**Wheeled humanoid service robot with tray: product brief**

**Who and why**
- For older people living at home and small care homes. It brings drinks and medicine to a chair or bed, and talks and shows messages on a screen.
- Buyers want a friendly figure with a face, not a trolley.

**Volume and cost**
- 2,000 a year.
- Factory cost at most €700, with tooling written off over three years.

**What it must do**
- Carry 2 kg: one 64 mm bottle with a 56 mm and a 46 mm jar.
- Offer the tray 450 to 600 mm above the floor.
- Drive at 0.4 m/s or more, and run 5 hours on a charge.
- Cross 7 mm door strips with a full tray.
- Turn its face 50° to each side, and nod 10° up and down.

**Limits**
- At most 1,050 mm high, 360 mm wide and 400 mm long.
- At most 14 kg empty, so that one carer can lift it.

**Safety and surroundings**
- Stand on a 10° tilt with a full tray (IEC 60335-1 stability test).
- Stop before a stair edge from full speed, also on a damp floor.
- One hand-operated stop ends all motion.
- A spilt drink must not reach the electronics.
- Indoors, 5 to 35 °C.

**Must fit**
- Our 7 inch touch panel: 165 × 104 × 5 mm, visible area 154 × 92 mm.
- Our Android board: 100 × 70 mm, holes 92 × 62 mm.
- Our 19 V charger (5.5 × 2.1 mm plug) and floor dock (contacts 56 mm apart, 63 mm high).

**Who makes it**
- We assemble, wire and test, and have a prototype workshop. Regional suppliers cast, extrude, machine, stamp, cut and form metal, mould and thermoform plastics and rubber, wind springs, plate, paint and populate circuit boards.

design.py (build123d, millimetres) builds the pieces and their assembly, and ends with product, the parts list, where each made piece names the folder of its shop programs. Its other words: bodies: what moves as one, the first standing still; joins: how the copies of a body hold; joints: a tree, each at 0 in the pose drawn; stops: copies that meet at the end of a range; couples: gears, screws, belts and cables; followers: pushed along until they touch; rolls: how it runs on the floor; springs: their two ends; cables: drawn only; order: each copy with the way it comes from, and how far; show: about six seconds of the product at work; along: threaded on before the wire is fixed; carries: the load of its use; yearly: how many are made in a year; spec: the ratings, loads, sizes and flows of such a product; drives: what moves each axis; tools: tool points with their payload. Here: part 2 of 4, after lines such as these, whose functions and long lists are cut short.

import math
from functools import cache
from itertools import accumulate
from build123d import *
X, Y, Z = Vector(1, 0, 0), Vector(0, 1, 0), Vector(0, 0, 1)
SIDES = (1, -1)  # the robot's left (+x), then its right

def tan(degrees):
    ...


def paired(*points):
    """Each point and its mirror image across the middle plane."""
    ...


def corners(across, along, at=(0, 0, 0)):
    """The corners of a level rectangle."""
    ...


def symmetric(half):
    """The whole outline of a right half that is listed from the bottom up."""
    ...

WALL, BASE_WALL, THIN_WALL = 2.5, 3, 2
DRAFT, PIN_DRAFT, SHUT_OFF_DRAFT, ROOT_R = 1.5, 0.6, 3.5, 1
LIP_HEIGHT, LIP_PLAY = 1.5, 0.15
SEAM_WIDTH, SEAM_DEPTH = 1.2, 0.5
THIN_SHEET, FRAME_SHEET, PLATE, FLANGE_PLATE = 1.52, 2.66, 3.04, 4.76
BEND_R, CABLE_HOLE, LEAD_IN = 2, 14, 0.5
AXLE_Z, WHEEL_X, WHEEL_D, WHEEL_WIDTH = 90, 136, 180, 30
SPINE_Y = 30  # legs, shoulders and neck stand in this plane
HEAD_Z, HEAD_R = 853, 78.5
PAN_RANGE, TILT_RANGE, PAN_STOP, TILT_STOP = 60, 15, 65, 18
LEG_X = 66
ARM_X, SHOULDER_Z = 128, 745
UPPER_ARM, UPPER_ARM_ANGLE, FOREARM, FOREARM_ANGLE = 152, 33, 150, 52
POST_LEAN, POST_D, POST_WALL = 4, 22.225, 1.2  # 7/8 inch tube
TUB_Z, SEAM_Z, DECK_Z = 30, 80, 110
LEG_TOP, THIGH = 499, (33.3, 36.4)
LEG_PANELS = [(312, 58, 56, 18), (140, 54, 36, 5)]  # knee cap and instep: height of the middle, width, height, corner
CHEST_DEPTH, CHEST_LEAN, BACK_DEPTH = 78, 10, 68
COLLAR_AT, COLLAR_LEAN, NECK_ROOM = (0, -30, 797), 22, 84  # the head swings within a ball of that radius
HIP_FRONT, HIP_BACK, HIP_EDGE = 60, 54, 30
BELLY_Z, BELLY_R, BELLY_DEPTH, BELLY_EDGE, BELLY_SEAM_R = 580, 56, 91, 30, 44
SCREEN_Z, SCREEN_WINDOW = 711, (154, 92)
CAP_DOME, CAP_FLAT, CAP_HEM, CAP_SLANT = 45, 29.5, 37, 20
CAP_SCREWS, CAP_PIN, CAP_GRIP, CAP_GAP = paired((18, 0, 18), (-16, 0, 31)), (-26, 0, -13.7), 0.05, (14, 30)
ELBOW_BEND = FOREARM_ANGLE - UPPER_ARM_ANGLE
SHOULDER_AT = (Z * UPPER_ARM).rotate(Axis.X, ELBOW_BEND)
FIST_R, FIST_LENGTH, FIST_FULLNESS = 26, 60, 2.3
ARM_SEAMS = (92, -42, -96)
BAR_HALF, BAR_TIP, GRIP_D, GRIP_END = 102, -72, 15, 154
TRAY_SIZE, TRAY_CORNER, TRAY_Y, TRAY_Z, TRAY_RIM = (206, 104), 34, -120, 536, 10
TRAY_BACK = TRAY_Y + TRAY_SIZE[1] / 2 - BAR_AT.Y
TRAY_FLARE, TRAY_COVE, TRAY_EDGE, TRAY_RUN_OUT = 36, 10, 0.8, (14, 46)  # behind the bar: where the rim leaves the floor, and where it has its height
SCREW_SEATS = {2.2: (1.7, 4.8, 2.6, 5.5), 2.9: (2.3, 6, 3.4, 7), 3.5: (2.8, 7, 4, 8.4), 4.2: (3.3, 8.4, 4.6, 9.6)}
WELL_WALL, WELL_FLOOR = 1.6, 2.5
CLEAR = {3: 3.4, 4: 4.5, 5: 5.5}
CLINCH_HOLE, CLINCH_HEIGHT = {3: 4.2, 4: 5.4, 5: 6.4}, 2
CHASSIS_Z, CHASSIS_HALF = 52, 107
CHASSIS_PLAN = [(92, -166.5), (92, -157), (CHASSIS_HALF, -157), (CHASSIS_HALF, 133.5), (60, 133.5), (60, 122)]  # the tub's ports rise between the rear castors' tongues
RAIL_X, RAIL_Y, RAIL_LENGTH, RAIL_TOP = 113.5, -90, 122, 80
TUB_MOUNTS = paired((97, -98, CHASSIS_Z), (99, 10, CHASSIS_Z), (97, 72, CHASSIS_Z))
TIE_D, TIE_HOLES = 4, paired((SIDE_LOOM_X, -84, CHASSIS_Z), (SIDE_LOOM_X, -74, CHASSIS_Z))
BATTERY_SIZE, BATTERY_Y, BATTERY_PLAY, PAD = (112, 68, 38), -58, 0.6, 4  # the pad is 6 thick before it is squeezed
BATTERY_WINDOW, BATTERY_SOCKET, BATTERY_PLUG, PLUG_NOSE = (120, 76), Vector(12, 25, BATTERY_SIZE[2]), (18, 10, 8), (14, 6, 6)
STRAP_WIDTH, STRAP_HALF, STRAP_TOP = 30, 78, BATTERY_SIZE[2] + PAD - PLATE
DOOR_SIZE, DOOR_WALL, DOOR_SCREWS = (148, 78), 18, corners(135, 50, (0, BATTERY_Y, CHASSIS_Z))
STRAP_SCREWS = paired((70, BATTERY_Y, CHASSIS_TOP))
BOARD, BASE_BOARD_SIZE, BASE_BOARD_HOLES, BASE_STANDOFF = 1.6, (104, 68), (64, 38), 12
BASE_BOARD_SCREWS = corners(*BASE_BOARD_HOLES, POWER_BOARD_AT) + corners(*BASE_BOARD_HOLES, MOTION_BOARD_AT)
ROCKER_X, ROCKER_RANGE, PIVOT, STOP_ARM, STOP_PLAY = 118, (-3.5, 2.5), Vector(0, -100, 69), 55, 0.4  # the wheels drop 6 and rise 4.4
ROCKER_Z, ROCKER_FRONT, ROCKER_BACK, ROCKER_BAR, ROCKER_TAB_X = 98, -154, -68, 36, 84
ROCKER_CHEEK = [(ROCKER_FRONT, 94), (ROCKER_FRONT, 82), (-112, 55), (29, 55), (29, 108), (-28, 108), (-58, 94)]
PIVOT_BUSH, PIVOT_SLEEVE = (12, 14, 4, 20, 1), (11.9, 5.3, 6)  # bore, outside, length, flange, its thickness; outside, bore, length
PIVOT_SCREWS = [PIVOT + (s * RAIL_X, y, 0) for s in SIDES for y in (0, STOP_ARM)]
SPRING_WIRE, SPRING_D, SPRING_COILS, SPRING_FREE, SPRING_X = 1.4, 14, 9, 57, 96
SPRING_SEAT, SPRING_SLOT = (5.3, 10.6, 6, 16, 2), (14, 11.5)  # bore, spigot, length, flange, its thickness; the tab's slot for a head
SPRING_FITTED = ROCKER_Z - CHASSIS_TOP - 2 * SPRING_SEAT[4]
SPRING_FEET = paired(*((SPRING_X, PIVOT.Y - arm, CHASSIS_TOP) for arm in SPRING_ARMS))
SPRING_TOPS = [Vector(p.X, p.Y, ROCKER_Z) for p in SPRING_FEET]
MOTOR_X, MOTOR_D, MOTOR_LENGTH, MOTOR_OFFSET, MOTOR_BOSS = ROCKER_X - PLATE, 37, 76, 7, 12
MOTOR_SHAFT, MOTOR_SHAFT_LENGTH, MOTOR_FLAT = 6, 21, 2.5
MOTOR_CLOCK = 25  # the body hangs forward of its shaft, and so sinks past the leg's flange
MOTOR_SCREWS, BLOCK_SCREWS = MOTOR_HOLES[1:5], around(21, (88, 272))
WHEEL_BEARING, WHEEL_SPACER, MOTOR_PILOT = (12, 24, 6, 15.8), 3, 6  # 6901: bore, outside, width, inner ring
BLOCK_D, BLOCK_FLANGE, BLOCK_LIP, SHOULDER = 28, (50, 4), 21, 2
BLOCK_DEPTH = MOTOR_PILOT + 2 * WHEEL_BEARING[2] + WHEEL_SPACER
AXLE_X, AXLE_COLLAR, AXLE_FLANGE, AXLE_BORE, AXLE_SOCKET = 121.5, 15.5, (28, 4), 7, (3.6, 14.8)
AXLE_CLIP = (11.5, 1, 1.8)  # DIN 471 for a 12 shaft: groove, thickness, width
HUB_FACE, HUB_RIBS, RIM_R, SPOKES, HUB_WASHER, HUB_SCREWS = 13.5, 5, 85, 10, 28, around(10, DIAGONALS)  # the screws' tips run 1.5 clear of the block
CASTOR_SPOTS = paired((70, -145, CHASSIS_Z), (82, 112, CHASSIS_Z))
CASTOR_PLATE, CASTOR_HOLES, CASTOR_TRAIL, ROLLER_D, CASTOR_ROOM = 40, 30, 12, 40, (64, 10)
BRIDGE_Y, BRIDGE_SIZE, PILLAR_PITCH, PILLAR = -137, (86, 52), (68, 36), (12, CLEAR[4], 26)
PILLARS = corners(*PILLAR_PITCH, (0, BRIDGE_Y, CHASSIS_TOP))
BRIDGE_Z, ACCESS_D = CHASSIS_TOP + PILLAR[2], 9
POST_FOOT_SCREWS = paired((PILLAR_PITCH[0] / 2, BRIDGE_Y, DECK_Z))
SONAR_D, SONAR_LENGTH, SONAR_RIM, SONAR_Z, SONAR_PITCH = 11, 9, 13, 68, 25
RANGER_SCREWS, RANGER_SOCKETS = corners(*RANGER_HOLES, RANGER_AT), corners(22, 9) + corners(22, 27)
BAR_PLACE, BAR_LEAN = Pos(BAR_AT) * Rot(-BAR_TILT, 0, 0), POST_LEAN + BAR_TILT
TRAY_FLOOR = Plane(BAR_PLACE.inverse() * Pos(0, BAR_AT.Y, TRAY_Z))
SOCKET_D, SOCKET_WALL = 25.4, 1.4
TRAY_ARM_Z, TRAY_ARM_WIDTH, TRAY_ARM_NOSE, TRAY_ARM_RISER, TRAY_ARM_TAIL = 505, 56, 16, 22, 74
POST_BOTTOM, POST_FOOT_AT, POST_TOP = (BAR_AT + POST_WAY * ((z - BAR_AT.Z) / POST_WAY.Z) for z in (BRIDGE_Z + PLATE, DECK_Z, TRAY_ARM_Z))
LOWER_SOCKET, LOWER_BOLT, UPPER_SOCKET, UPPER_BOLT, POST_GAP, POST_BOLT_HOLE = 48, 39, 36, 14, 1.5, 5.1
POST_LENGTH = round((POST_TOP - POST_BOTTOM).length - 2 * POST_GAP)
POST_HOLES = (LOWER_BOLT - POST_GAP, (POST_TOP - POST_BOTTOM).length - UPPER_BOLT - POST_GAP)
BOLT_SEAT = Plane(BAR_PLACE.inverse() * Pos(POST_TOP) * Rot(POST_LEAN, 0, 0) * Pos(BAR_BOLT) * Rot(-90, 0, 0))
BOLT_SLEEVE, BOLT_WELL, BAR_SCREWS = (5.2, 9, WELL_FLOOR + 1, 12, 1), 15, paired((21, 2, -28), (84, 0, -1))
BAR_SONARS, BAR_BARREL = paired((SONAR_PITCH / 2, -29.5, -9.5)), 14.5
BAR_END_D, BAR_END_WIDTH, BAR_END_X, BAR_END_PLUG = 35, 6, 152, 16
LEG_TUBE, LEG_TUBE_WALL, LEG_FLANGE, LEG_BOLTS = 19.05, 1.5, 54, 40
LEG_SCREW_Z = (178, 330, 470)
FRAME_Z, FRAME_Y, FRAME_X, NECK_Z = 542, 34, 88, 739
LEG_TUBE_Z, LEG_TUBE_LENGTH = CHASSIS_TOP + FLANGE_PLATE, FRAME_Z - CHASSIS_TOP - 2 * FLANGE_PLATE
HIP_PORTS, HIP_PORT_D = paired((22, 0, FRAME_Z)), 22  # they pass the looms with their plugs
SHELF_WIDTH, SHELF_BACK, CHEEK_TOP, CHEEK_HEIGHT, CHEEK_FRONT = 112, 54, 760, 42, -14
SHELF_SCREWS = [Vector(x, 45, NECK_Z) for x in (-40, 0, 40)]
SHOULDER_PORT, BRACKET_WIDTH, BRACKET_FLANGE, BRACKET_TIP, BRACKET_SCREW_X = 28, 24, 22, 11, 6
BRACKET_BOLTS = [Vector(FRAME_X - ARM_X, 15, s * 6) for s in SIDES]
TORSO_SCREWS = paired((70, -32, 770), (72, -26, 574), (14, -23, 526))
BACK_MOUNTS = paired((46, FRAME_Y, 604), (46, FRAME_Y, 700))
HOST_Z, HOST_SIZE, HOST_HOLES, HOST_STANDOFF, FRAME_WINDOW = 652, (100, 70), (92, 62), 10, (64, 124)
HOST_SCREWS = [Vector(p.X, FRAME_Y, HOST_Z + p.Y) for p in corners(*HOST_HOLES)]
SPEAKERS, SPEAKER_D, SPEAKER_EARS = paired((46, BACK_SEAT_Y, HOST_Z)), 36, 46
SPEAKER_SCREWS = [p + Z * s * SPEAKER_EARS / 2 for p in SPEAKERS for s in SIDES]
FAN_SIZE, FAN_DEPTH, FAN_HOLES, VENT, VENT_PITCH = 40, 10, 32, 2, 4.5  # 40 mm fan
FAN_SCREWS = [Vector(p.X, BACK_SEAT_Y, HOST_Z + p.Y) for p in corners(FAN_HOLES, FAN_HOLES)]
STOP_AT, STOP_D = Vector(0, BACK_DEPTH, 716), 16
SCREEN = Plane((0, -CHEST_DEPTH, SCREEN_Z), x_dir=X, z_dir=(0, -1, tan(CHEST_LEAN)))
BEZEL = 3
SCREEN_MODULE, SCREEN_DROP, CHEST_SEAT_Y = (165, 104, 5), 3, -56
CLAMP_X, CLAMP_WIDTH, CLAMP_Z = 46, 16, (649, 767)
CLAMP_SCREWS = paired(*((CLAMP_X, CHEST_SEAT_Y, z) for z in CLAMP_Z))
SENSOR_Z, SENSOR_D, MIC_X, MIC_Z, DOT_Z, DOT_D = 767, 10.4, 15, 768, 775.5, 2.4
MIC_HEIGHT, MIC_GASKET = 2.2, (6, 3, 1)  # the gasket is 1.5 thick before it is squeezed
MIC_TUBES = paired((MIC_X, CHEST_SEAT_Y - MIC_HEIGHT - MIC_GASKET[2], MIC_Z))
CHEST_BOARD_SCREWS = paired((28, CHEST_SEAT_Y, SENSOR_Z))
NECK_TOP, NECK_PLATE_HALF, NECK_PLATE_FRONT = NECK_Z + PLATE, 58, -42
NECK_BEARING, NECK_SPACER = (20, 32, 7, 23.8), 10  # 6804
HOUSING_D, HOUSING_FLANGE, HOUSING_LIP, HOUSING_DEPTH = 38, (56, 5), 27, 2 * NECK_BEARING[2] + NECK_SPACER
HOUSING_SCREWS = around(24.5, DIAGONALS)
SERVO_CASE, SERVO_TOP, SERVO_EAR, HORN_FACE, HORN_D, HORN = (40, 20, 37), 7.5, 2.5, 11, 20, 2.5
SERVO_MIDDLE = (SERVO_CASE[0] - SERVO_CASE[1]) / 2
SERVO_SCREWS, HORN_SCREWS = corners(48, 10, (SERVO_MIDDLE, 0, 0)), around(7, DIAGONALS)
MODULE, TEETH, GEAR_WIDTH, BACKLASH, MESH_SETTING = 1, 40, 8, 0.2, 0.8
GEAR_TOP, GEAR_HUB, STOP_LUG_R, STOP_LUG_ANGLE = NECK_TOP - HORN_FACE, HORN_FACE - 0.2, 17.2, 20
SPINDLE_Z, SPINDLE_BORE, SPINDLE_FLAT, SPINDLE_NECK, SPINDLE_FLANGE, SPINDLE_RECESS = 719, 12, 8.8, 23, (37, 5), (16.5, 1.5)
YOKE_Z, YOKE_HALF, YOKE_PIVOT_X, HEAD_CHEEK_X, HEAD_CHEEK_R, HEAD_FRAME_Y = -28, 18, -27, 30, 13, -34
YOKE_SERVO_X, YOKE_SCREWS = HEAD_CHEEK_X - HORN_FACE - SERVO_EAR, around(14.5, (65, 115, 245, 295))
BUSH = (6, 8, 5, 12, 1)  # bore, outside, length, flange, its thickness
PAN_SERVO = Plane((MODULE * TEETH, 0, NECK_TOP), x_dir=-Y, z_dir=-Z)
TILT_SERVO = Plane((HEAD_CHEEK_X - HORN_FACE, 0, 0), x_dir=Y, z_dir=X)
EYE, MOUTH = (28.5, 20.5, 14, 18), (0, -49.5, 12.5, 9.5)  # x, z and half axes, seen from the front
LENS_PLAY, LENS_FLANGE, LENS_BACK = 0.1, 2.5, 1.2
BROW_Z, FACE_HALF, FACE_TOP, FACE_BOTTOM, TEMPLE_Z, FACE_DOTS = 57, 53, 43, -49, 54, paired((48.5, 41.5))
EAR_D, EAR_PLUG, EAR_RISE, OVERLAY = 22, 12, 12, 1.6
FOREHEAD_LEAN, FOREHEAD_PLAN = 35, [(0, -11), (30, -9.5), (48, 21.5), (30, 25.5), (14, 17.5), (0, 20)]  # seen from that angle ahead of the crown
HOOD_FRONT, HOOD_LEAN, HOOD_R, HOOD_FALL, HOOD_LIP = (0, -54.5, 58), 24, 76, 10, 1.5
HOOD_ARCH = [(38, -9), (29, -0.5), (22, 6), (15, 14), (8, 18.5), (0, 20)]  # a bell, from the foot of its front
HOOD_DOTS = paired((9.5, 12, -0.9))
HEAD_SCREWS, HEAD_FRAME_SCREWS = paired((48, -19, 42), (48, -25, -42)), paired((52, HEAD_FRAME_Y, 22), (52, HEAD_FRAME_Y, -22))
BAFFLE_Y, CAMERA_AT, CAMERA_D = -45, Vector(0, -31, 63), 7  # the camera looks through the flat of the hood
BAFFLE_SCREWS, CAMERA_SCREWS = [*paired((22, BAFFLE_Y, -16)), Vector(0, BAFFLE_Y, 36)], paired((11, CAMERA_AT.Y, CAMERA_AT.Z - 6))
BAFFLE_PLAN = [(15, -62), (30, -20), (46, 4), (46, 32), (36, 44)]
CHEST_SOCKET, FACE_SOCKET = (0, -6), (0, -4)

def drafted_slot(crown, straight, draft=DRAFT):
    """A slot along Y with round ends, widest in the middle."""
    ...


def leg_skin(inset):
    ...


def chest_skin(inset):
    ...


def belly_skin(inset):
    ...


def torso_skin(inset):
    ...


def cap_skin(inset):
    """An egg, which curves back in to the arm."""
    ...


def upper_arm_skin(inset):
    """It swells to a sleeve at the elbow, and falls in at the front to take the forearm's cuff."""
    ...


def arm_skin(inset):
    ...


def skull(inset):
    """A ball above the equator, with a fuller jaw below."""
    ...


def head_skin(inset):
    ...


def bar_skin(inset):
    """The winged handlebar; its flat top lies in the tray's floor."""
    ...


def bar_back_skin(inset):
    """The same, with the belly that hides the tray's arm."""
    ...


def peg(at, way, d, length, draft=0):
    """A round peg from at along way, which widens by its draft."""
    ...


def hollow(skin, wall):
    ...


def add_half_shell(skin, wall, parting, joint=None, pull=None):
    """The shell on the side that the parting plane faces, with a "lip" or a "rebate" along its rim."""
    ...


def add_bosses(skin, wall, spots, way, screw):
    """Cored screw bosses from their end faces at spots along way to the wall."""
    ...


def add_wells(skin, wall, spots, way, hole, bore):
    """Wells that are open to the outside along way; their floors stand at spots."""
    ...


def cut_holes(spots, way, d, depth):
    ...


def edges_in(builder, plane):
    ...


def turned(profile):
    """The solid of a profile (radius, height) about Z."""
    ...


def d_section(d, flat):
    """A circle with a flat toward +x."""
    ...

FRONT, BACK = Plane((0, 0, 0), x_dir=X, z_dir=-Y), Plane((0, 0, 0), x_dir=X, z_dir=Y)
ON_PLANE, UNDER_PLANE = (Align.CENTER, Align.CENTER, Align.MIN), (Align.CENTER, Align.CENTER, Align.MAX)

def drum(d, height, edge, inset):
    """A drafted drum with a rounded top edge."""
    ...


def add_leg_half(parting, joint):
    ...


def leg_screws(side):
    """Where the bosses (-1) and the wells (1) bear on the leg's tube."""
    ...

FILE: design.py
def make_leg_front():
    with BuildPart() as seams:
        with BuildSketch(Plane.XZ.offset(12)):
            for z, width, height, corner in LEG_PANELS:
                with Locations((0, z)):
                    RectangleRounded(width, height, corner)
                    RectangleRounded(width - 2 * SEAM_WIDTH, height - 2 * SEAM_WIDTH, corner - SEAM_WIDTH, mode=Mode.SUBTRACT)
        extrude(amount=90)
        add(leg_skin(SEAM_DEPTH), mode=Mode.SUBTRACT)
    with BuildPart() as leg:
        add_leg_half(FRONT, "rebate")
        add(seams.part, mode=Mode.SUBTRACT)
        add_bosses(leg_skin, WALL, leg_screws(-1), -Y, 3.5)
    return leg.part


def make_leg_back():
    with BuildPart() as leg:
        add_leg_half(BACK, "lip")
        add_wells(leg_skin, WALL, leg_screws(1), Y, *SCREW_SEATS[3.5][2:])
    return leg.part


def torso_openings(grow=0):
    """The room of the head and of the shoulder brackets."""
    with BuildPart() as openings:
        with Locations((0, 0, HEAD_Z)):
            Sphere(NECK_ROOM + grow, rotation=(0, 90, 180))
        add([peg((s * FRAME_X, 0, SHOULDER_Z), X * s, SHOULDER_PORT + 2 * grow, 80) for s in SIDES])
    return openings.solids()


def add_torso_half(parting, joint):
    add_half_shell(torso_skin, WALL, parting, joint)
    split(bisect_by=Plane((0, 0, LEG_TOP + 1), z_dir=Z - parting.z_dir * tan(PIN_DRAFT)))
    add(torso_openings(), mode=Mode.SUBTRACT)


def make_torso_front():
    with BuildPart() as seam:
        with BuildSketch(Plane.XZ.offset(HIP_FRONT)):
            with Locations((0, BELLY_Z)):
                Circle(BELLY_SEAM_R)
                Circle(BELLY_SEAM_R - SEAM_WIDTH, mode=Mode.SUBTRACT)
        extrude(amount=BELLY_DEPTH)
        add([belly_skin(SEAM_DEPTH), chest_skin(-SEAM_DEPTH)], mode=Mode.SUBTRACT)
    with BuildPart() as torso:
        add_torso_half(FRONT, "rebate")
        add(seam.part, mode=Mode.SUBTRACT)
        with BuildSketch(SCREEN.offset(-SEAM_DEPTH)):
            RectangleRounded(*(size + 2 * BEZEL for size in SCREEN_WINDOW), BEZEL)
        extrude(amount=2, mode=Mode.SUBTRACT)
        with BuildSketch(SCREEN):
            RectangleRounded(*SCREEN_WINDOW, 1)
        extrude(amount=WALL + 1, dir=Y, mode=Mode.SUBTRACT)
        cut_holes([(0, CHEST_SEAT_Y, SENSOR_Z)], -Y, SENSOR_D, 20)
        cut_holes([(0, CHEST_SEAT_Y, DOT_Z)], -Y, DOT_D, 20)
        add([peg(at, -Y, MIC_GASKET[0], 12, PIN_DRAFT) & chest_skin(WALL / 2) for at in MIC_TUBES])  # sound tubes
        add([peg(at, -Y, DOT_D + 0.2, 12, -PIN_DRAFT) for at in MIC_TUBES], mode=Mode.SUBTRACT)
        add_bosses(torso_skin, WALL, TORSO_SCREWS, -Y, 4.2)
        add_bosses(chest_skin, WALL, CLAMP_SCREWS + CHEST_BOARD_SCREWS, -Y, 2.9)
    return torso.part


def make_torso_back():
    with BuildPart() as torso:
        add_torso_half(BACK, "lip")
        add_wells(torso_skin, WALL, TORSO_SCREWS + BACK_MOUNTS, Y, *SCREW_SEATS[4.2][2:])
        add_bosses(chest_skin, WALL, SPEAKER_SCREWS + FAN_SCREWS, Y, 2.9)
        cut_holes([STOP_AT], -Y, STOP_D + 0.2, WALL)
        with BuildSketch(Plane.XZ.offset(-BACK_DEPTH)):
            for step in range(-3, 4):
                with Locations([(x + step * VENT_PITCH, HOST_Z) for x in (0, *(p.X for p in SPEAKERS))]):
                    SlotOverall(2 * math.sqrt((SPEAKER_D / 2 - 1) ** 2 - (step * VENT_PITCH) ** 2), VENT, rotation=90)
        extrude(amount=WALL, mode=Mode.SUBTRACT)
    return torso.part


def make_screen_clamp():
    low, high = CLAMP_Z
    with BuildPart() as clamp:
        with BuildSketch(Plane.XZ.offset(-CHEST_SEAT_Y)):
            with Locations(paired((CLAMP_WIDTH / 2 - 2.5, SCREEN_Z - SCREEN_DROP))):
                Rectangle(THIN_WALL, SCREEN_WINDOW[1])
        extrude(amount=30, taper=PIN_DRAFT)
        split(bisect_by=SCREEN.offset(-WALL - SCREEN_MODULE[2]), keep=Keep.BOTTOM)
        with BuildSketch(Plane.XZ.offset(-CHEST_SEAT_Y)):
            with Locations((0, (low + high) / 2)):
                RectangleRounded(CLAMP_WIDTH, high - low + 11, 3)
            with Locations((0, low), (0, high)):
                Circle(SCREW_SEATS[2.9][2] / 2, mode=Mode.SUBTRACT)
        extrude(amount=-THIN_WALL)
        fillet([edge for edge in edges_in(clamp, Plane.XZ.offset(-CHEST_SEAT_Y)) if abs(edge.center().X) < CLAMP_WIDTH / 2 - 1 and low + 4 < edge.center().Z < high - 4], ROOT_R)
    return clamp.part


def make_sensor_cap():
    def slab(d, draft, back, front):
        """A cone from the board, between two planes parallel to the screen."""
        return peg(seat.origin, -Y, d, 20, draft).split(SCREEN.offset(back)).split(SCREEN.offset(front), Keep.BOTTOM)

    seat, flange = Plane((0, CHEST_SEAT_Y, SENSOR_Z), x_dir=(-1, 0, 1), z_dir=-Y), -WALL - 1
    with BuildPart() as cap:
        add([slab(SENSOR_D + 0.15, -1, -WALL, 0.4), slab(SENSOR_D + 2.8, 1, -20, -WALL)])  # the board clamps its skirt
        add([slab(SENSOR_D, -1, -20, flange), slab(SENSOR_D - 2, -1, flange, -0.6)], mode=Mode.SUBTRACT)
        with BuildSketch(seat):  # keyed on the tab of the sensor's TO-5 can
            with Locations((SENSOR_D / 2, 0)):
                Rectangle(4, 1.4)
        extrude(amount=5.5, taper=1, mode=Mode.SUBTRACT)
    return cap.part


CAP_RIM = Plane((0, 0, -CAP_HEM), z_dir=(-tan(CAP_SLANT), 0, 1))
SHOULDER_FRAME = Pos(SHOULDER_AT) * Rot(ELBOW_BEND, 0, 0)


def armpit(grow=0):
    """The hem stops short here, between arm and torso."""
    with BuildPart() as gap:
        with BuildSketch(Plane.XZ):
            with Locations((-CAP_FLAT, -CAP_HEM - 8)):
                Rectangle(CAP_GAP[0], CAP_HEM)
        extrude(amount=CAP_GAP[1] / 2 + grow, both=True, taper=SHUT_OFF_DRAFT)
    return gap.part


def add_cap_half(parting):
    """Open toward the torso; its hem thins out on the arm, and grips it."""
    add_half_shell(cap_skin, WALL, parting)
    for edge in (CAP_RIM, Plane.YZ.offset(-CAP_FLAT)):
        split(bisect_by=Plane(edge.origin, z_dir=edge.z_dir - parting.z_dir * tan(PIN_DRAFT)))
    add([SHOULDER_FRAME.inverse() * upper_arm_skin(CAP_GRIP), armpit()], mode=Mode.SUBTRACT)
    add(peg(CAP_PIN, parting.z_dir, 3, 40, PIN_DRAFT) & cap_skin(WALL / 2))  # under the bracket, it keeps the cap from riding up


@cache
def make_left_cap_front():
    with BuildPart() as cap:
        add_cap_half(FRONT)
        add_bosses(cap_skin, WALL, CAP_SCREWS[::2], -Y, 2.9)
    return cap.part


@cache
def make_left_cap_back():
    with BuildPart() as cap:
        add_cap_half(BACK)
        add_wells(cap_skin, WALL, CAP_SCREWS[::2], Y, *SCREW_SEATS[2.9][2:])
    return cap.part


ARM_SCREWS = [Vector(0, -4 - max(z, 0) * tan(ELBOW_BEND), z) for z in (60, -30, -133)]


def tongue_screws(side):
    """Where the bosses (-1) and the wells (1) bear on the shoulder bracket."""
    return [SHOULDER_AT + p for p in paired((BRACKET_SCREW_X, side * PLATE / 2, 0))]


def arm_parting():
    """The halves meet along the arm's sides."""
    return [Vector(0, 0, -2 * FOREARM), Vector(), SHOULDER_AT * 2]


def arm_side(side):
    """All that lies ahead of the parting (-1), or behind it (1)."""
    line = [p - X * UPPER_ARM for p in arm_parting()]
    return Solid.extrude(Face(Wire.make_polygon([*line, *(p + Y * side * 2 * UPPER_ARM for p in line[::-2])])), X * 2 * UPPER_ARM)


def arm_openings(side, grow=0):
    """The ways of the bracket and the grip, on both sides, so that one pair of halves makes either arm."""
    with BuildPart() as notch:
        with BuildSketch(Plane(SHOULDER_AT + Y * side * (7 + grow), x_dir=X, z_dir=-Y * side)):
            Rectangle(4 * FIST_R, BRACKET_WIDTH + 0.4 + 2 * grow)
        extrude(amount=16, taper=-3)
    return [notch.part, peg((-2 * FIST_R, 0, -FOREARM), X, GRIP_D + 0.3 + 2 * grow, 4 * FIST_R)]


def add_arm_half(side):
    line = [p - X * 2 * FIST_R for p in arm_parting()]
    faces = [Face.extrude(Edge.make_line(a, b), X * 4 * FIST_R) for a, b in zip(line, line[1:])]
    add(hollow(arm_skin, WALL) & arm_side(side))
    if side > 0:
        lip = [(arm_skin(WALL / 2) & face) - (arm_skin(WALL - 0.2) & face) for face in faces]
        extrude([face for strip in lip for face in strip.faces()], LIP_HEIGHT, dir=-Y)
    else:
        extrude([(arm_skin(WALL / 2 - LIP_PLAY) & face).face() for face in faces], LIP_HEIGHT + 2 * LIP_PLAY, dir=-Y, mode=Mode.SUBTRACT)
    rings = [peg(Z * z, -Z, 2 * UPPER_ARM, SEAM_WIDTH) for z in ARM_SEAMS]
    add([*(ring - arm_skin(SEAM_DEPTH / 2) for ring in rings), *arm_openings(side)], mode=Mode.SUBTRACT)


def make_arm_front():
    with BuildPart() as arm:
        add_arm_half(-1)
        add_bosses(arm_skin, WALL, ARM_SCREWS + tongue_screws(-1), -Y, 2.9)
    return arm.part


def make_arm_back():
    with BuildPart() as arm:
        add_arm_half(1)
        add_wells(arm_skin, WALL, ARM_SCREWS + tongue_screws(1), Y, *SCREW_SEATS[2.9][2:])
    return arm.part


def mirrored(part):
    with BuildPart() as other:
        add(part)
        mirror(about=Plane.YZ, mode=Mode.REPLACE)
    return other.part


def make_right_cap_front():
    return mirrored(make_left_cap_front())


def make_right_cap_back():
    return mirrored(make_left_cap_back())


# ---------------------------------------------------------------- Handlebar and tray

BAR_FRONT, BAR_BACK = (Plane((0, 0, 0), x_dir=X, z_dir=(Y * s).rotate(Axis.X, BAR_LEAN)) for s in (-1, 1))


def neck_tip(pull):
    return Plane((0, -BAR_TIP * tan(BAR_LEAN), BAR_TIP), z_dir=Z - pull * tan(SHUT_OFF_DRAFT))


def add_bar_half(skin, parting, joint, pull):
    add_half_shell(skin, WALL, parting, joint, pull)
    split(bisect_by=neck_tip(pull))
    for s in SIDES:
        split(bisect_by=Plane(X * s * GRIP_END, z_dir=-X * s - pull * tan(PIN_DRAFT)))


def dish(inset):
    """The tray's flared pan, solid; it runs on past the handlebar."""
    top = TRAY_RIM + 4
    with BuildPart() as pan:
        less = (TRAY_RIM - top) * tan(TRAY_FLARE) + inset / math.cos(math.radians(TRAY_FLARE))
        with BuildSketch(-Plane.XY.offset(top)):
            RectangleRounded(TRAY_SIZE[0] - 2 * less, 2 * (TRAY_BACK - less), TRAY_CORNER - less)
        extrude(amount=top + WALL - inset, taper=TRAY_FLARE)
        fillet(pan.edges().group_by(Axis.Z)[0], TRAY_COVE + WALL - inset)
    return pan.part


def under_rim(lower=0):
    """What lies under the tray's edge, which sinks to the floor at the handlebar."""
    start, end = TRAY_RUN_OUT
    with BuildPart() as room:
        with BuildSketch(Plane.YZ):
            with BuildLine():
                top = Line((2 * TRAY_SIZE[1], TRAY_RIM - lower), (end, TRAY_RIM - lower))
                foot = TangentArc(top @ 1, (start + 2.5 * lower, -lower / 8), tangent=top % 1) @ 1
                Polyline(foot, (-TRAY_SIZE[1], foot.Y), (-TRAY_SIZE[1], -TRAY_RIM), (2 * TRAY_SIZE[1], -TRAY_RIM), top @ 0)
            make_face()
        extrude(amount=TRAY_SIZE[0] + 50, both=True)
    return room.part


def make_tray():
    """The tray, and the handlebar's top and front, as one surface."""
    with BuildPart() as pan:
        add(dish(0) & under_rim())
        split(bisect_by=BACK.offset(2))
        fillet([edge for edge in pan.edges() if edge.center().Z > 1 and under_rim().shell().distance_to(edge @ 0.5) < 0.001 and dish(0).shell().distance_to(edge @ 0.5) < 0.001], TRAY_EDGE)
        add(dish(WALL), mode=Mode.SUBTRACT)
    with BuildPart() as tray:
        add_bar_half(bar_skin, BAR_FRONT, "rebate", -Y)
        split(bisect_by=TRAY_FLOOR.offset(-WALL), keep=Keep.BOTTOM)
        add(bar_skin(0).split(TRAY_FLOOR.offset(-WALL)))
        add(TRAY_FLOOR * pan.part)
        add_bosses(bar_skin, WALL, BAR_SCREWS, -Y, 2.9)
        add([peg(at, Y, BAR_BARREL, 14, DRAFT) - bar_skin(WALL / 2) for at in BAR_SONARS])
        add([peg(at, Y, SONAR_D, 14, PIN_DRAFT) for at in BAR_SONARS], mode=Mode.SUBTRACT)
    return tray.part


def bolt_well(d, floor):
    """The post bolt's well; its floor is square to the bolt."""
    return peg(BOLT_SEAT.origin - Y * 5, Y, d, 60, PIN_DRAFT).split(BOLT_SEAT.offset(floor))


def make_bar_back():
    with BuildPart() as bar:
        add_bar_half(bar_back_skin, BAR_BACK, "lip", Y)
        split(bisect_by=TRAY_FLOOR.offset(-WALL - LIP_PLAY), keep=Keep.BOTTOM)
        add_wells(bar_back_skin, WALL, BAR_SCREWS, Y, *SCREW_SEATS[2.9][2:])
        add(bolt_well(BOLT_WELL + 2 * WELL_WALL, 0) & bar_back_skin(WALL / 2))
        add([bolt_well(BOLT_WELL, WELL_FLOOR), bolt_well(BOLT_SLEEVE[1] + 0.8, -1)], mode=Mode.SUBTRACT)
    return bar.part


def bar_end_skin(inset):
    return drum(BAR_END_D, BAR_END_WIDTH, 3.5, inset)


def make_bar_end():
    r, floor, shoulder = GRIP_D / 2 - WALL - 0.05, BAR_END_WIDTH - THIN_WALL, GRIP_END - BAR_END_X
    with BuildPart() as end:
        add(hollow(bar_end_skin, THIN_WALL))
        # Its plug is bonded in the grip
        add(turned([(r - 1.3, shoulder - BAR_END_PLUG), (r - 0.2, shoulder - BAR_END_PLUG), (r, shoulder), (r + 0.7, shoulder), (r + 0.7, floor), (r - 1.5, floor)]))
        fillet([edge for edge in end.edges().filter_by(GeomType.CIRCLE) if edge.radius < GRIP_D / 2 and (edge.arc_center - Z * floor).length < 0.01], THIN_WALL / 2)
    return end.part


# ---------------------------------------------------------------- Head

def sight(light, grow=0, start=0, draft=0):
    """The oval of an eye or the mouth, run forward through the face."""
    x, z, wide, high = light
    with BuildPart() as oval:
        for run in (0, HEAD_R + 5):
            with BuildSketch(Plane.XZ.offset(run - start)):
                with Locations((x, z)):
                    Ellipse(wide + grow + run * tan(draft), high + grow + run * tan(draft))
        loft(ruled=True)
    return oval.part


def window(light, grow=0):
    """The same, narrowing forward by the draft of a lens."""
    return sight(light, grow + (HEAD_R - 10) * tan(1), draft=-1)


LIGHTS = [EYE, (-EYE[0], *EYE[1:]), MOUTH]
EAR_WAYS = [(X * s).rotate(Axis.Y, -s * EAR_RISE) for s in SIDES]


def head_openings(grow=0):
    """The neck's slot, whose ends stop the tilt, and the holes of the ears."""
    slot = drafted_slot(SPINDLE_NECK / 2 + 1 + grow, (HEAD_R - WALL) * math.sin(math.radians(TILT_STOP)), SHUT_OFF_DRAFT)
    return [Solid.extrude(Pos(0, 0, 20 - HEAD_R) * slot, -Z * 80), *(peg(way * (HEAD_R - 10), way, EAR_PLUG + 2 * grow, 70) for way in EAR_WAYS)]

def make_face_shell():
    with BuildPart() as seam:
        with BuildSketch(Plane.XZ):
            for less, mode in ((0, Mode.ADD), (SEAM_WIDTH, Mode.SUBTRACT)):
                half, top = FACE_HALF - less, FACE_TOP - less
                with BuildLine():
                    ThreePointArc((half, top), (0, BROW_Z - less), (-half, top))
                    Polyline((-half, top), (-half, FACE_BOTTOM - less), (half, FACE_BOTTOM - less), (half, top))
                make_face(mode=mode)
            with Locations(paired((FACE_HALF - SEAM_WIDTH / 2, 0))):
                Rectangle(SEAM_WIDTH, TEMPLE_Z, align=(Align.CENTER, Align.MIN))
            with Locations(FACE_DOTS):
                Circle(DOT_D / 2)
        extrude(amount=HEAD_R)
        add(skull(SEAM_DEPTH), mode=Mode.SUBTRACT)
    with BuildPart() as shell:
        add_half_shell(head_skin, WALL, FRONT, "rebate")
        add([*head_openings(), seam.part, *(window(light) for light in LIGHTS)], mode=Mode.SUBTRACT)
        cut_holes([CAMERA_AT], -Y, CAMERA_D + 1, 30)
        add_bosses(skull, WALL, HEAD_SCREWS + HEAD_FRAME_SCREWS + BAFFLE_SCREWS, -Y, 2.9)
        add_bosses(skull, WALL, CAMERA_SCREWS, -Y, 2.2)
    return shell.part


def make_head_back():
    with BuildPart() as shell:
        add_half_shell(skull, WALL, BACK, "lip")
        add(head_openings(), mode=Mode.SUBTRACT)
        add_wells(skull, WALL, HEAD_SCREWS, Y, *SCREW_SEATS[2.9][2:])
    return shell.part


def lens(light):
    """It lies flush in its window, and is bonded behind the face by its flange."""
    with BuildPart() as part:
        add((window(light, -LENS_PLAY) & skull(0)) - skull(WALL + LENS_BACK / 2))
        add((sight(light, LENS_FLANGE) & skull(WALL + 0.05)) - skull(WALL + LENS_BACK))
        add(window(light, -THIN_WALL) & skull(THIN_WALL), mode=Mode.SUBTRACT)
    return part.part


@cache
def make_left_eye():
    return lens(EYE)


def make_right_eye():
    return mirrored(make_left_eye())


def make_mouth():
    return lens(MOUTH)


HOOD_PLANE = Plane(HOOD_FRONT, x_dir=X, z_dir=(0, -1, tan(HOOD_LEAN)))


def hood(inset):
    """A bell-shaped arch with a curved front; its ridge falls back into the crown."""
    ridge = Plane(HOOD_FRONT, x_dir=X, z_dir=(0, -1, tan(HOOD_FALL)))
    arch = Edge.make_spline([Vector(p) for p in symmetric(HOOD_ARCH)])
    points = [arch @ (k / 24) + Z.cross(arch % (k / 24)) * inset for k in range(25)]
    with BuildPart() as part:
        with BuildSketch(ridge.offset(10)):
            with BuildLine():
                Spline(points)
                Line(points[-1], points[0])
            make_face()
        extrude(amount=-HEAD_R * 0.7)
        with BuildSketch(Plane(HOOD_PLANE.offset(-HOOD_R).origin, x_dir=X, z_dir=HOOD_PLANE.y_dir)):
            Circle(HOOD_R - inset)
        extrude(amount=HEAD_R, both=True, mode=Mode.INTERSECT)
    return part.part


FOREHEAD = Rot(FOREHEAD_LEAN, 0, 0)


def forehead_skin(inset):
    """The crown with the camera's hood on it."""
    with BuildPart() as skin:
        add(FOREHEAD.inverse() * hood(inset))
        Sphere(HEAD_R + OVERLAY - inset, rotation=(0, 90, 0))
    return skin.part


def make_forehead():
    brow, corner, tip, wing, notch, crown = FOREHEAD_PLAN
    arch = min(hood(0.6).edges().filter_by(GeomType.BSPLINE), key=lambda edge: edge.center().Y)
    with BuildPart() as lip:
        with BuildSketch(Plane(arch @ 0, z_dir=arch % 0)):
            Circle(HOOD_LIP)
        sweep(path=Edge.make_spline([arch @ (k / 20) for k in range(21)]))
        with Locations([HOOD_PLANE.from_local_coords(p) for p in HOOD_DOTS]):
            Sphere(1.4)
    with BuildPart() as insert:
        add(forehead_skin(0))
        add(FOREHEAD.inverse() * lip.part)
        with BuildSketch(Plane.XY.offset(HEAD_R / 2)):
            with BuildLine():
                Polyline(corner, tip)
                ThreePointArc(tip, wing, notch)
                mirror(about=Plane.YZ)
                ThreePointArc(corner, brow, (-corner[0], corner[1]))
                ThreePointArc(notch, crown, (-notch[0], notch[1]))
            make_face()
        extrude(amount=HEAD_R, dir=Z, mode=Mode.INTERSECT)
        add(forehead_skin(OVERLAY - 0.05), mode=Mode.SUBTRACT)
    return insert.part


def make_ear():
    with BuildPart() as ear:
        add(peg((0, 0, HEAD_R - 5), Z, EAR_D, 10))
        Sphere(HEAD_R + OVERLAY, rotation=(0, 90, 0), mode=Mode.INTERSECT)
        Sphere(HEAD_R + 0.05, rotation=(0, 90, 0), mode=Mode.SUBTRACT)
        with BuildSketch(Plane.XY.offset(HEAD_R - 3)):
            Circle(EAR_PLUG / 2 - 0.05)
            Circle(EAR_PLUG / 2 - 1.3, mode=Mode.SUBTRACT)
        extrude(amount=3.5)
    return ear.part


def make_baffle():
    with BuildPart() as baffle:
        add([sight(light, 1.6, BAFFLE_Y, -PIN_DRAFT) for light in LIGHTS])
        add(skull(WALL + LENS_BACK + 0.4), mode=Mode.INTERSECT)
        with BuildSketch(Plane.XZ.offset(-BAFFLE_Y)) as plate:
            Polygon(*symmetric(BAFFLE_PLAN), align=None)
            fillet(plate.vertices(), 4)
        extrude(amount=-THIN_WALL)
        fillet([edge for edge in edges_in(baffle, Plane.XZ.offset(-BAFFLE_Y)) if edge.is_closed], ROOT_R)
        add([sight(light, -0.3, BAFFLE_Y + THIN_WALL, PIN_DRAFT) for light in LIGHTS], mode=Mode.SUBTRACT)
        cut_holes(BAFFLE_SCREWS, Y, SCREW_SEATS[2.9][2], THIN_WALL)
        cut_holes([(FACE_SOCKET[0], BAFFLE_Y, FACE_SOCKET[1])], Y, 10, THIN_WALL)  # clears the socket's pins
    return baffle.part


# ---------------------------------------------------------------- Neck gears

def add_gear_rim(phase):
    """An involute rim below the origin, with its web on top."""
    pitch = MODULE * TEETH / 2
    base, root, tip = pitch * math.cos(math.radians(20)), pitch - 1.25 * MODULE, pitch + MODULE

    def flank(r, side, tooth):
        roll, at_pitch = (math.tan(a) - a for a in (math.acos(min(base / r, 1)), math.radians(20)))
        half = (math.pi * MODULE - BACKLASH) / (4 * pitch) + at_pitch - roll
        return Vector(r, 0).rotate(Axis.Z, (tooth + phase) * 360 / TEETH + side * math.degrees(half))

    with BuildSketch() as teeth:
        with BuildLine():
            for k in range(TEETH):
                for s in SIDES:
                    ThreePointArc(*(flank(r, s, k) for r in (root, pitch, tip)))
                Line(flank(tip, -1, k), flank(tip, 1, k))
                Line(flank(root, 1, k), flank(root, -1, k + 1))
        make_face()
    extrude(teeth.sketch, GEAR_WIDTH, dir=-Z)
    add(peg(-Z * THIN_WALL, -Z, 2 * (root - 2.7), GEAR_WIDTH, 1), mode=Mode.SUBTRACT)


def make_spindle_gear():
    with BuildPart() as gear:
        add_gear_rim(0)
        add([peg(Z * GEAR_HUB, -Z, NECK_BEARING[3] - 0.2, GEAR_HUB, PIN_DRAFT), peg(-Z * GEAR_WIDTH, Z, NECK_BEARING[3], GEAR_WIDTH, 1)])
        with BuildSketch():  # a cored lug on the hub stops the pan
            with BuildLine():
                rim = CenterArc((0, 0), STOP_LUG_R, 180 - STOP_LUG_ANGLE, 2 * STOP_LUG_ANGLE)
                Polyline(rim @ 1, (0, 0), rim @ 0)
            make_face()
        extrude(amount=HORN_FACE - 0.5, dir=Z, taper=PIN_DRAFT)
        with BuildSketch(Plane.XY.offset(HORN_FACE)):
            with Locations((3.5 - STOP_LUG_R, 0)):
                SlotOverall(5.6, 3, rotation=90)
        extrude(amount=HORN_FACE, dir=-Z, taper=1, mode=Mode.SUBTRACT)
        flares = ((-GEAR_WIDTH, 0.1), (-0.4, 0), (HORN_FACE, 0.12))  # the bore has draft from the web both ways
        loft([Pos(0, 0, z) * d_section(NECK_BEARING[0] + 0.05 + 2 * more, SPINDLE_FLAT + 0.03 + more) for z, more in flares], ruled=True, mode=Mode.SUBTRACT)
    return gear.part


def make_servo_gear():
    seat = HORN_D / 2 + 0.1
    with BuildPart() as gear:
        add_gear_rim(0.5)
        add(turned([(seat, 0), (seat + 2.2, 0), (seat + 2.15, THIN_WALL), (seat + 0.4, THIN_WALL), (seat, THIN_WALL - 0.4)]))  # centres it on the horn
        cut_holes(HORN_SCREWS, -Z, 3.2, THIN_WALL)
        cut_holes([(0, 0, 0)], -Z, 6, THIN_WALL)
    return gear.part


# ---------------------------------------------------------------- Sheet metal

def add_folded(plane, line, thickness, width):
    """A strip with square bends, run both ways from the plane. The line is one face; the metal lies on its left."""
    points = [Vector(p) for p in line]
    lefts = [Z.cross(b - a).normalized() for a, b in zip(points, points[1:])]
    shifts = [lefts[0], *(a + b for a, b in zip(lefts, lefts[1:])), lefts[-1]]
    other = [p + shift * thickness for p, shift in zip(points, shifts)]
    with BuildSketch(plane) as profile:
        Polygon(*points, *other[::-1], align=None)
        for k in range(1, len(points) - 1):
            inner, outer = (other[k], points[k]) if lefts[k - 1].cross(lefts[k]).Z > 0 else (points[k], other[k])
            fillet(profile.vertices().sort_by_distance(inner)[0], BEND_R)
            fillet(profile.vertices().sort_by_distance(outer)[0], BEND_R + thickness)
    extrude(profile.sketch, width / 2, both=True)


def cut_through(spots, way, d, span=10):
    """Holes through whatever lies within span about each spot."""
    cut_holes([Vector(at) - way * span / 2 for at in spots], way, d, span)


def outward(side, x):
    """The frame on a wheel's axis at x: its z points outward, its x from the motor's middle to its shaft."""
    return Plane((side * x, 0, AXLE_Z), x_dir=Z.rotate(Axis.X, -MOTOR_CLOCK), z_dir=X * side)


def castor_screws(at=(0, 0, 0)):
    return corners(CASTOR_HOLES, CASTOR_HOLES, at)


def leg_bolts(z, y=SPINE_Y):
    return [p for s in SIDES for p in corners(LEG_BOLTS, LEG_BOLTS, (s * LEG_X, y, z))]


CASTOR_SCREWS = [p for at in CASTOR_SPOTS for p in castor_screws(at)]
UPPER_NUTS, LOWER_NUTS = TUB_MOUNTS + DOOR_SCREWS + CASTOR_SCREWS, STRAP_SCREWS + PILLARS  # clinched into the chassis from above, from below


def make_chassis():
    with BuildPart() as chassis:
        # The rails carry the rocker, and stiffen the plate beside the battery's window
        add_folded(Plane.XZ.offset(-RAIL_Y), [(-RAIL_X, RAIL_TOP), (-RAIL_X, CHASSIS_Z), (RAIL_X, CHASSIS_Z), (RAIL_X, RAIL_TOP)], PLATE, RAIL_LENGTH)
        fillet(chassis.edges().filter_by(Axis.X).group_by(Axis.Z)[-1], 8)
        with BuildSketch(Plane.XY.offset(CHASSIS_Z)) as plan:
            Polygon(*symmetric(CHASSIS_PLAN), align=None)
            fillet(plan.vertices(), 3)
        extrude(amount=PLATE)
        with BuildSketch(Plane.XY.offset(CHASSIS_Z)):
            with Locations((0, BATTERY_Y)):
                RectangleRounded(*BATTERY_WINDOW, 6)
        extrude(amount=PLATE, mode=Mode.SUBTRACT)
        cut_through(PIVOT_SCREWS, X, CLINCH_HOLE[5])
        cut_through(SPRING_FEET, Z, CLINCH_HOLE[5])
        cut_through(UPPER_NUTS + LOWER_NUTS, Z, CLINCH_HOLE[4])
        cut_through(BASE_BOARD_SCREWS + RANGER_SCREWS, Z, CLINCH_HOLE[3], 2 * BASE_STANDOFF)
        cut_through(TIE_HOLES, Z, TIE_D)
        cut_through(leg_bolts(CHASSIS_Z), Z, CLEAR[5])
        cut_holes(POST_FOOT_SCREWS, -Z, ACCESS_D, DECK_Z)
    return chassis.part


def make_drive_rocker():
    """Its cheeks carry the drives; its bar makes them rise together, and its tabs lie on the springs."""
    (drop, rise), play, top = ROCKER_RANGE, math.degrees(STOP_PLAY / STOP_ARM), ROCKER_Z + PLATE
    with BuildPart() as rocker:
        with BuildSketch(Plane.YZ.offset(MOTOR_X)) as cheek:
            Polygon(*ROCKER_CHEEK, align=None)
            fillet(cheek.vertices().sort_by_distance(ROCKER_CHEEK[0])[1:], 10)
            with BuildLine(mode=Mode.PRIVATE):  # the ends of this slot stop the swing
                slot = CenterArc((PIVOT.Y, PIVOT.Z), STOP_ARM, play - rise, rise - drop - 2 * play)
            SlotArc(slot, PIVOT_SLEEVE[0] + 2 * STOP_PLAY, mode=Mode.SUBTRACT)
        extrude(amount=PLATE)
        face = outward(1, ROCKER_X)
        for spots, d in (([(0, 0, 0)], MOTOR_BOSS + 1), (MOTOR_SCREWS, CLEAR[3] + 0.2), (BLOCK_SCREWS, CLINCH_HOLE[3])):
            cut_through([face.from_local_coords(p) for p in spots], X, d)
        cut_through([PIVOT + X * ROCKER_X], X, PIVOT_BUSH[1])
        add_folded(Plane.XZ.offset(-(ROCKER_FRONT + ROCKER_BACK) / 2), [(ROCKER_X, top - 10), (ROCKER_X, top), (SPRING_X, top)], PLATE, ROCKER_BACK - ROCKER_FRONT)
        mirror(about=Plane.YZ)
        with BuildSketch(Plane.XY.offset(ROCKER_Z)) as plan:
            Polygon(*symmetric([(ROCKER_TAB_X, ROCKER_BACK - ROCKER_BAR), (ROCKER_TAB_X, ROCKER_FRONT), (CHASSIS_HALF, ROCKER_FRONT), (CHASSIS_HALF, ROCKER_BACK)]), align=None)
            fillet(plan.vertices().filter_by_position(Axis.X, -SPRING_X, SPRING_X), 6)
        extrude(amount=PLATE)
        with BuildSketch(Plane.XY.offset(ROCKER_Z)):
            with Locations([(p.X, p.Y) for p in SPRING_TOPS]):
                SlotOverall(*SPRING_SLOT, rotation=90)
        extrude(amount=PLATE, mode=Mode.SUBTRACT)
    return rocker.part


def make_battery_strap():
    half, top = BATTERY_WINDOW[0] / 2, STRAP_TOP
    with BuildPart() as strap:
        add_folded(Plane.XZ, [(-STRAP_HALF, 0), (-half, 0), (-half, top), (half, top), (half, 0), (STRAP_HALF, 0)], THIN_SHEET, STRAP_WIDTH)
        cut_through([(p.X, 0, 0) for p in STRAP_SCREWS], Z, CLEAR[4])
    return strap.part


def add_plate(across, along, thickness, corner=4, at=(0, 0)):
    with BuildSketch() as outline:
        with Locations(at):
            RectangleRounded(across, along, corner)
    extrude(outline.sketch, thickness)


def make_hub_washer():
    with BuildPart() as washer:
        add_plate(HUB_WASHER, HUB_WASHER, PLATE, 8)
        cut_through(HUB_SCREWS, Z, CLEAR[4])
    return washer.part


def make_post_bridge():
    with BuildPart() as bridge:
        add_plate(*BRIDGE_SIZE, PLATE)
        cut_through(corners(*PILLAR_PITCH), Z, CLEAR[4])
        cut_through([(p.X, 0, 0) for p in POST_FOOT_SCREWS], Z, ACCESS_D)
        cut_through([(0, POST_BOTTOM.Y - BRIDGE_Y, 0)], Z, CABLE_HOLE)
    return bridge.part


def make_tray_arm():
    """Cranked up from the post, to lie flat under the tray's floor."""
    rise = TRAY_Z - WALL - PLATE - TRAY_ARM_Z
    with BuildPart() as arm:
        add_folded(Plane.YZ, [(-TRAY_ARM_NOSE, 0), (TRAY_ARM_RISER, 0), (TRAY_ARM_RISER, rise), (TRAY_ARM_TAIL, rise)], PLATE, TRAY_ARM_WIDTH)
        nose, *_, tail = arm.edges().filter_by(Axis.Z).group_by(Axis.Y)
        fillet(nose + tail, 6)
        cut_through([(0, 0, 0)], Z, CABLE_HOLE)
    return arm.part


def make_leg_flange():
    with BuildPart() as flange:
        add_plate(LEG_FLANGE, LEG_FLANGE, FLANGE_PLATE, 7)
        cut_through(corners(LEG_BOLTS, LEG_BOLTS), Z, 5)
        cut_through([(0, 0, 0)], Z, CABLE_HOLE)  # drains the tube when it is plated
    return flange.part


def shoulder_bolts(x):
    return [Vector(s * x, 0, SHOULDER_Z) + Vector(0, p.Y, p.Z).rotate(Axis.X, -FOREARM_ANGLE) for s in SIDES for p in BRACKET_BOLTS]


def make_shoulder_bracket():
    """Its flange is bolted to the frame's cheek, and the arm's halves are screwed together through its tongue."""
    root, face = FRAME_X - ARM_X, -PLATE / 2
    with BuildPart() as bracket:
        add_folded(Plane.XY, [(root, BRACKET_FLANGE), (root, face), (BRACKET_TIP, face)], PLATE, BRACKET_WIDTH)
        fillet(bracket.edges().filter_by(Axis.Y).group_by(Axis.X)[-1] + bracket.edges().filter_by(Axis.X).group_by(Axis.Y)[-1], 4)
        cut_through(BRACKET_BOLTS, X, CLEAR[4])
        cut_through(paired((BRACKET_SCREW_X, 0, 0)), Y, CLEAR[3])
    return bracket.part


def make_torso_frame():
    back, waist, hips = FRAME_Y, FRAME_X - 5, 2 * LEG_X + LEG_FLANGE
    shelf, top = NECK_Z - FRAME_SHEET, CHEEK_TOP
    with BuildPart() as frame:
        add_folded(Plane.XY.offset(top - CHEEK_HEIGHT / 2), [(FRAME_X, CHEEK_FRONT), (FRAME_X, back), (-FRAME_X, back), (-FRAME_X, CHEEK_FRONT)], FRAME_SHEET, CHEEK_HEIGHT)
        with BuildSketch(Plane.XZ.offset(-back)):
            Polygon(*symmetric([(waist, FRAME_Z + 6), (waist, top)]), align=None)
            with Locations((0, HOST_Z - 14)):
                RectangleRounded(*FRAME_WINDOW, 10, mode=Mode.SUBTRACT)
        extrude(amount=FRAME_SHEET)
        with Locations((0, back, shelf - 5)):
            Box(SHELF_WIDTH + 6, 10, 40, align=ON_PLANE, mode=Mode.SUBTRACT)
        add_folded(Plane.YZ, [(back, shelf - 8), (back, shelf), (SHELF_BACK, shelf)], FRAME_SHEET, SHELF_WIDTH)
        add_folded(Plane.YZ, [(-LEG_FLANGE / 2, FRAME_Z), (back, FRAME_Z), (back, FRAME_Z + 14)], FRAME_SHEET, hips)
        cut_through(leg_bolts(FRAME_Z, 0), Z, CLEAR[5])
        cut_through(HIP_PORTS, Z, HIP_PORT_D)
        cut_through(corners(2 * HIP_PORTS[0].X, HIP_PORT_D + 14, Z * FRAME_Z), Z, TIE_D)
        cut_through(SHELF_SCREWS, Z, CLEAR[4])
        cut_through(shoulder_bolts(FRAME_X), X, CLINCH_HOLE[4])
        cut_through(BACK_MOUNTS, Y, CLINCH_HOLE[4])
        cut_through(HOST_SCREWS, Y, CLINCH_HOLE[3])
        cut_holes(TORSO_SCREWS[2:4], Y, 16, BACK_DEPTH)
    return frame.part


def cut_servo_seat(plane):
    with BuildSketch(plane) as seat:
        with Locations((SERVO_MIDDLE, 0)):
            RectangleRounded(SERVO_CASE[0] + 0.6, SERVO_CASE[1] + 0.6, 1)
    extrude(seat.sketch, 6, both=True, mode=Mode.SUBTRACT)
    cut_through([plane.from_local_coords(p) for p in SERVO_SCREWS], plane.z_dir, 3, 12)


def make_neck_plate():
    swing = PAN_STOP + STOP_LUG_ANGLE
    with BuildPart() as plate:
        with BuildSketch(Plane.XY.offset(NECK_Z)):
            with Locations((0, (SHELF_BACK + NECK_PLATE_FRONT) / 2)):
                RectangleRounded(2 * NECK_PLATE_HALF, SHELF_BACK - NECK_PLATE_FRONT, 6)
            with BuildLine():  # the ends of this sector stop the pan
                sector = CenterArc((0, 0), STOP_LUG_R + 1, 180 - swing, 2 * swing)
                Polyline(sector @ 1, (0, 0), sector @ 0)
            make_face(mode=Mode.SUBTRACT)
            Circle(HOUSING_LIP / 2, mode=Mode.SUBTRACT)
            with Locations(HOUSING_SCREWS):  # the gears' mesh is set within these
                SlotCenterToCenter(MESH_SETTING, CLEAR[3], mode=Mode.SUBTRACT)
        extrude(amount=PLATE)
        cut_servo_seat(PAN_SERVO)
        cut_through(SHELF_SCREWS, Z, CLINCH_HOLE[4])
    return plate.part


def make_neck_yoke():
    top, tail = SERVO_CASE[1] / 2 + 5, SERVO_SCREWS[0].X + 6
    with BuildPart() as yoke:
        add_folded(Plane.XZ, [(YOKE_PIVOT_X, top), (YOKE_PIVOT_X, YOKE_Z), (YOKE_SERVO_X, YOKE_Z), (YOKE_SERVO_X, -top)], PLATE, 2 * YOKE_HALF)
        fillet(yoke.edges().filter_by(Axis.X).group_by(Axis.Z)[-1], 12)
        with BuildSketch(Plane.YZ.offset(YOKE_SERVO_X - PLATE)) as cheek:
            Polygon((-YOKE_HALF, -top), (tail, -top), (tail, top), (-YOKE_HALF, top), align=None)
            fillet(cheek.vertices().sort_by_distance((-YOKE_HALF, -top))[1:], 4)
        extrude(amount=PLATE)
        cut_servo_seat(TILT_SERVO)
        with Locations((YOKE_SERVO_X, SERVO_MIDDLE, 0)):  # open above, so that the servo drops in with its lead
            Box(3 * PLATE, SERVO_CASE[0] + 0.6, top, align=ON_PLANE, mode=Mode.SUBTRACT)
        cut_through([X * YOKE_PIVOT_X], X, BUSH[1])
        cut_through([Z * YOKE_Z], Z, CABLE_HOLE)
        cut_through([p + Z * YOKE_Z for p in YOKE_SCREWS], Z, CLEAR[3])
    return yoke.part


def make_head_frame():
    out, lug = HEAD_CHEEK_X + THIN_SHEET, HEAD_FRAME_SCREWS[0]
    with BuildPart() as frame:
        add_folded(Plane.XY, [(-out, HEAD_CHEEK_R), (-out, HEAD_FRAME_Y), (out, HEAD_FRAME_Y), (out, HEAD_CHEEK_R)], THIN_SHEET, 2 * HEAD_CHEEK_R)
        fillet(frame.edges().filter_by(Axis.X).group_by(Axis.Y)[-1], 10)
        with BuildSketch(Plane.XZ.offset(-HEAD_FRAME_Y)):
            Rectangle(2 * (HEAD_CHEEK_X - 4), 2 * lug.Z)
            with Locations((0, lug.Z), (0, -lug.Z)):
                SlotCenterToCenter(2 * lug.X, 15)
        extrude(amount=-THIN_SHEET)
        cut_through([Y * HEAD_FRAME_Y], Y, 32)
        cut_through(HEAD_FRAME_SCREWS, Y, CLEAR[3])
        cut_through([TILT_SERVO.from_local_coords(p + Z * HORN_FACE) for p in HORN_SCREWS] + [-X * out], X, 3.2)
    return frame.part


# ---------------------------------------------------------------- Tubes

def make_leg_tube():
    with BuildPart() as tube:
        with BuildSketch():
            RectangleRounded(LEG_TUBE, LEG_TUBE, 2)
            RectangleRounded(LEG_TUBE - 2 * LEG_TUBE_WALL, LEG_TUBE - 2 * LEG_TUBE_WALL, 2 - LEG_TUBE_WALL, mode=Mode.SUBTRACT)
        extrude(amount=LEG_TUBE_LENGTH)
        cut_through([Z * (z - LEG_TUBE_Z) for z in LEG_SCREW_Z], Y, SCREW_SEATS[3.5][2], LEG_TUBE)
    return tube.part


def add_ring(outside, bore, length, z=0):
    with BuildSketch(Plane.XY.offset(z)) as ring:
        Circle(outside / 2)
        Circle(bore / 2, mode=Mode.SUBTRACT)
    extrude(ring.sketch, length)


def make_post():
    with BuildPart() as post:
        add_ring(POST_D, POST_D - 2 * POST_WALL, POST_LENGTH)
        for z, way in zip(POST_HOLES, (X, Y)):
            cut_through([Z * z], way, POST_BOLT_HOLE, SOCKET_D)
    return post.part


def make_lower_socket():
    with BuildPart() as socket:
        add_ring(SOCKET_D, SOCKET_D - 2 * SOCKET_WALL, LOWER_SOCKET + 2, -2)
        split(bisect_by=Plane.XY.rotated((-POST_LEAN, 0, 0)))
        cut_through([Z * LOWER_BOLT], X, POST_BOLT_HOLE, SOCKET_D + 2)
    return socket.part


def make_upper_socket():
    with BuildPart() as socket:
        add_ring(SOCKET_D, SOCKET_D - 2 * SOCKET_WALL, UPPER_SOCKET + 2, -UPPER_SOCKET)
        split(bisect_by=Plane.XY.rotated((-POST_LEAN, 0, 0)), keep=Keep.BOTTOM)
        cut_through([-Z * UPPER_BOLT], Y, POST_BOLT_HOLE, SOCKET_D + 2)
    return socket.part


# ---------------------------------------------------------------- Turned pieces

def bearing_housing(bearing, depth, outside, flange, lip, screws, hole):
    """Both bearings go in from the flange and stop on the lip; the sheet under the flange keeps them."""
    seat, rim, top = bearing[1] / 2, flange[0] / 2, depth + SHOULDER
    with BuildPart() as housing:
        add(turned([(seat + LEAD_IN, 0), (rim - LEAD_IN, 0), (rim, LEAD_IN), (rim, flange[1]), (outside / 2, flange[1]), (outside / 2, top - LEAD_IN),
                    (outside / 2 - LEAD_IN, top), (lip / 2, top), (lip / 2, depth), (seat, depth), (seat, LEAD_IN)]))
        cut_holes(screws, Z, hole, flange[1])
    return housing.part


def make_bearing_block():
    return bearing_housing(WHEEL_BEARING, BLOCK_DEPTH, BLOCK_D, BLOCK_FLANGE, BLOCK_LIP, BLOCK_SCREWS + MOTOR_SCREWS, CLEAR[3])  # seat 24 H7


def make_neck_housing():
    return bearing_housing(NECK_BEARING, HOUSING_DEPTH, HOUSING_D, HOUSING_FLANGE, HOUSING_LIP, HOUSING_SCREWS, 3)  # seat 32 H7


PILOT_SIZE = (WHEEL_BEARING[1] - 0.03, MOTOR_BOSS + 0.03, MOTOR_PILOT)


def make_motor_pilot():
    """It lies in the bearings' own seat and takes the motor's boss, which puts shaft and axle in line."""
    outside, bore, length = PILOT_SIZE
    return turned([(bore / 2 + LEAD_IN, 0), (outside / 2, 0), (outside / 2, length), (BLOCK_LIP / 2, length), (BLOCK_LIP / 2, length / 2),
                   (bore / 2, length / 2), (bore / 2, LEAD_IN)])


def make_ring(outside, bore, length):
    with BuildPart() as ring:
        add_ring(outside, bore, length)
    return ring.part


def make_bush(bore, outside, length, flange, thickness):
    with BuildPart() as bush:
        add_ring(flange, bore, thickness)
        add_ring(outside, bore, length)
    return bush.part


# Each spacer lies between the inner rings, so that no force goes through the balls when the shaft is pressed in
WHEEL_SPACER_SIZE, NECK_SPACER_SIZE = ((bearing[3] - 0.3, bearing[0] + 0.1, length) for bearing, length in ((WHEEL_BEARING, WHEEL_SPACER), (NECK_BEARING, NECK_SPACER)))


def make_wheel_spacer():
    return make_ring(*WHEEL_SPACER_SIZE)


def make_neck_spacer():
    return make_ring(*NECK_SPACER_SIZE)


def make_pivot_sleeve():
    return make_ring(*PIVOT_SLEEVE)


def make_rocker_spring():
    return make_ring(SPRING_D, SPRING_D - 2 * SPRING_WIRE, SPRING_FITTED)


def make_bridge_pillar():
    return make_ring(*PILLAR)


def make_bolt_sleeve():
    """It takes the post bolt's force past the handlebar's plastic."""
    return make_bush(*BOLT_SLEEVE)


# Along the axle from its inner end: top of the circlip's groove, collar, flange, tip
AXLE_STEPS = [x - AXLE_X for x in (ROCKER_X + MOTOR_PILOT, ROCKER_X + BLOCK_DEPTH, WHEEL_X + HUB_FACE - WALL - AXLE_FLANGE[1], WHEEL_X + HUB_FACE - WALL)]
AXLE_D_HOLE, AXLE_DRILL = (MOTOR_SHAFT + 0.1, MOTOR_FLAT + 0.03), 2 * MOTOR_FLAT

def make_axle():
    """The motor's shaft floats in its D hole and drives it along the whole flat."""
    groove, collar, flange, tip = AXLE_STEPS
    r, bore, drill, clip = WHEEL_BEARING[0] / 2, AXLE_BORE / 2, AXLE_DRILL / 2, groove - AXLE_CLIP[1] - 0.1  # journal 12 k5
    (start, end), cone = AXLE_SOCKET, (bore - drill) * tan(20)
    with BuildPart() as axle:
        add(turned([(bore, 0), (r - 0.3, 0), (r, 0.3), (r, clip), (AXLE_CLIP[0] / 2, clip), (AXLE_CLIP[0] / 2, groove), (r, groove), (r, collar),
                    (AXLE_COLLAR / 2, collar), (AXLE_COLLAR / 2, flange), (AXLE_FLANGE[0] / 2, flange), (AXLE_FLANGE[0] / 2, tip),
                    (bore, tip), (bore, end + cone), (drill, end), (drill, start), (bore, start - cone)]))
        extrude(d_section(*AXLE_D_HOLE), tip, mode=Mode.SUBTRACT)
        cut_holes([at + Z * flange for at in HUB_SCREWS], Z, 4, AXLE_FLANGE[1])
    return axle.part
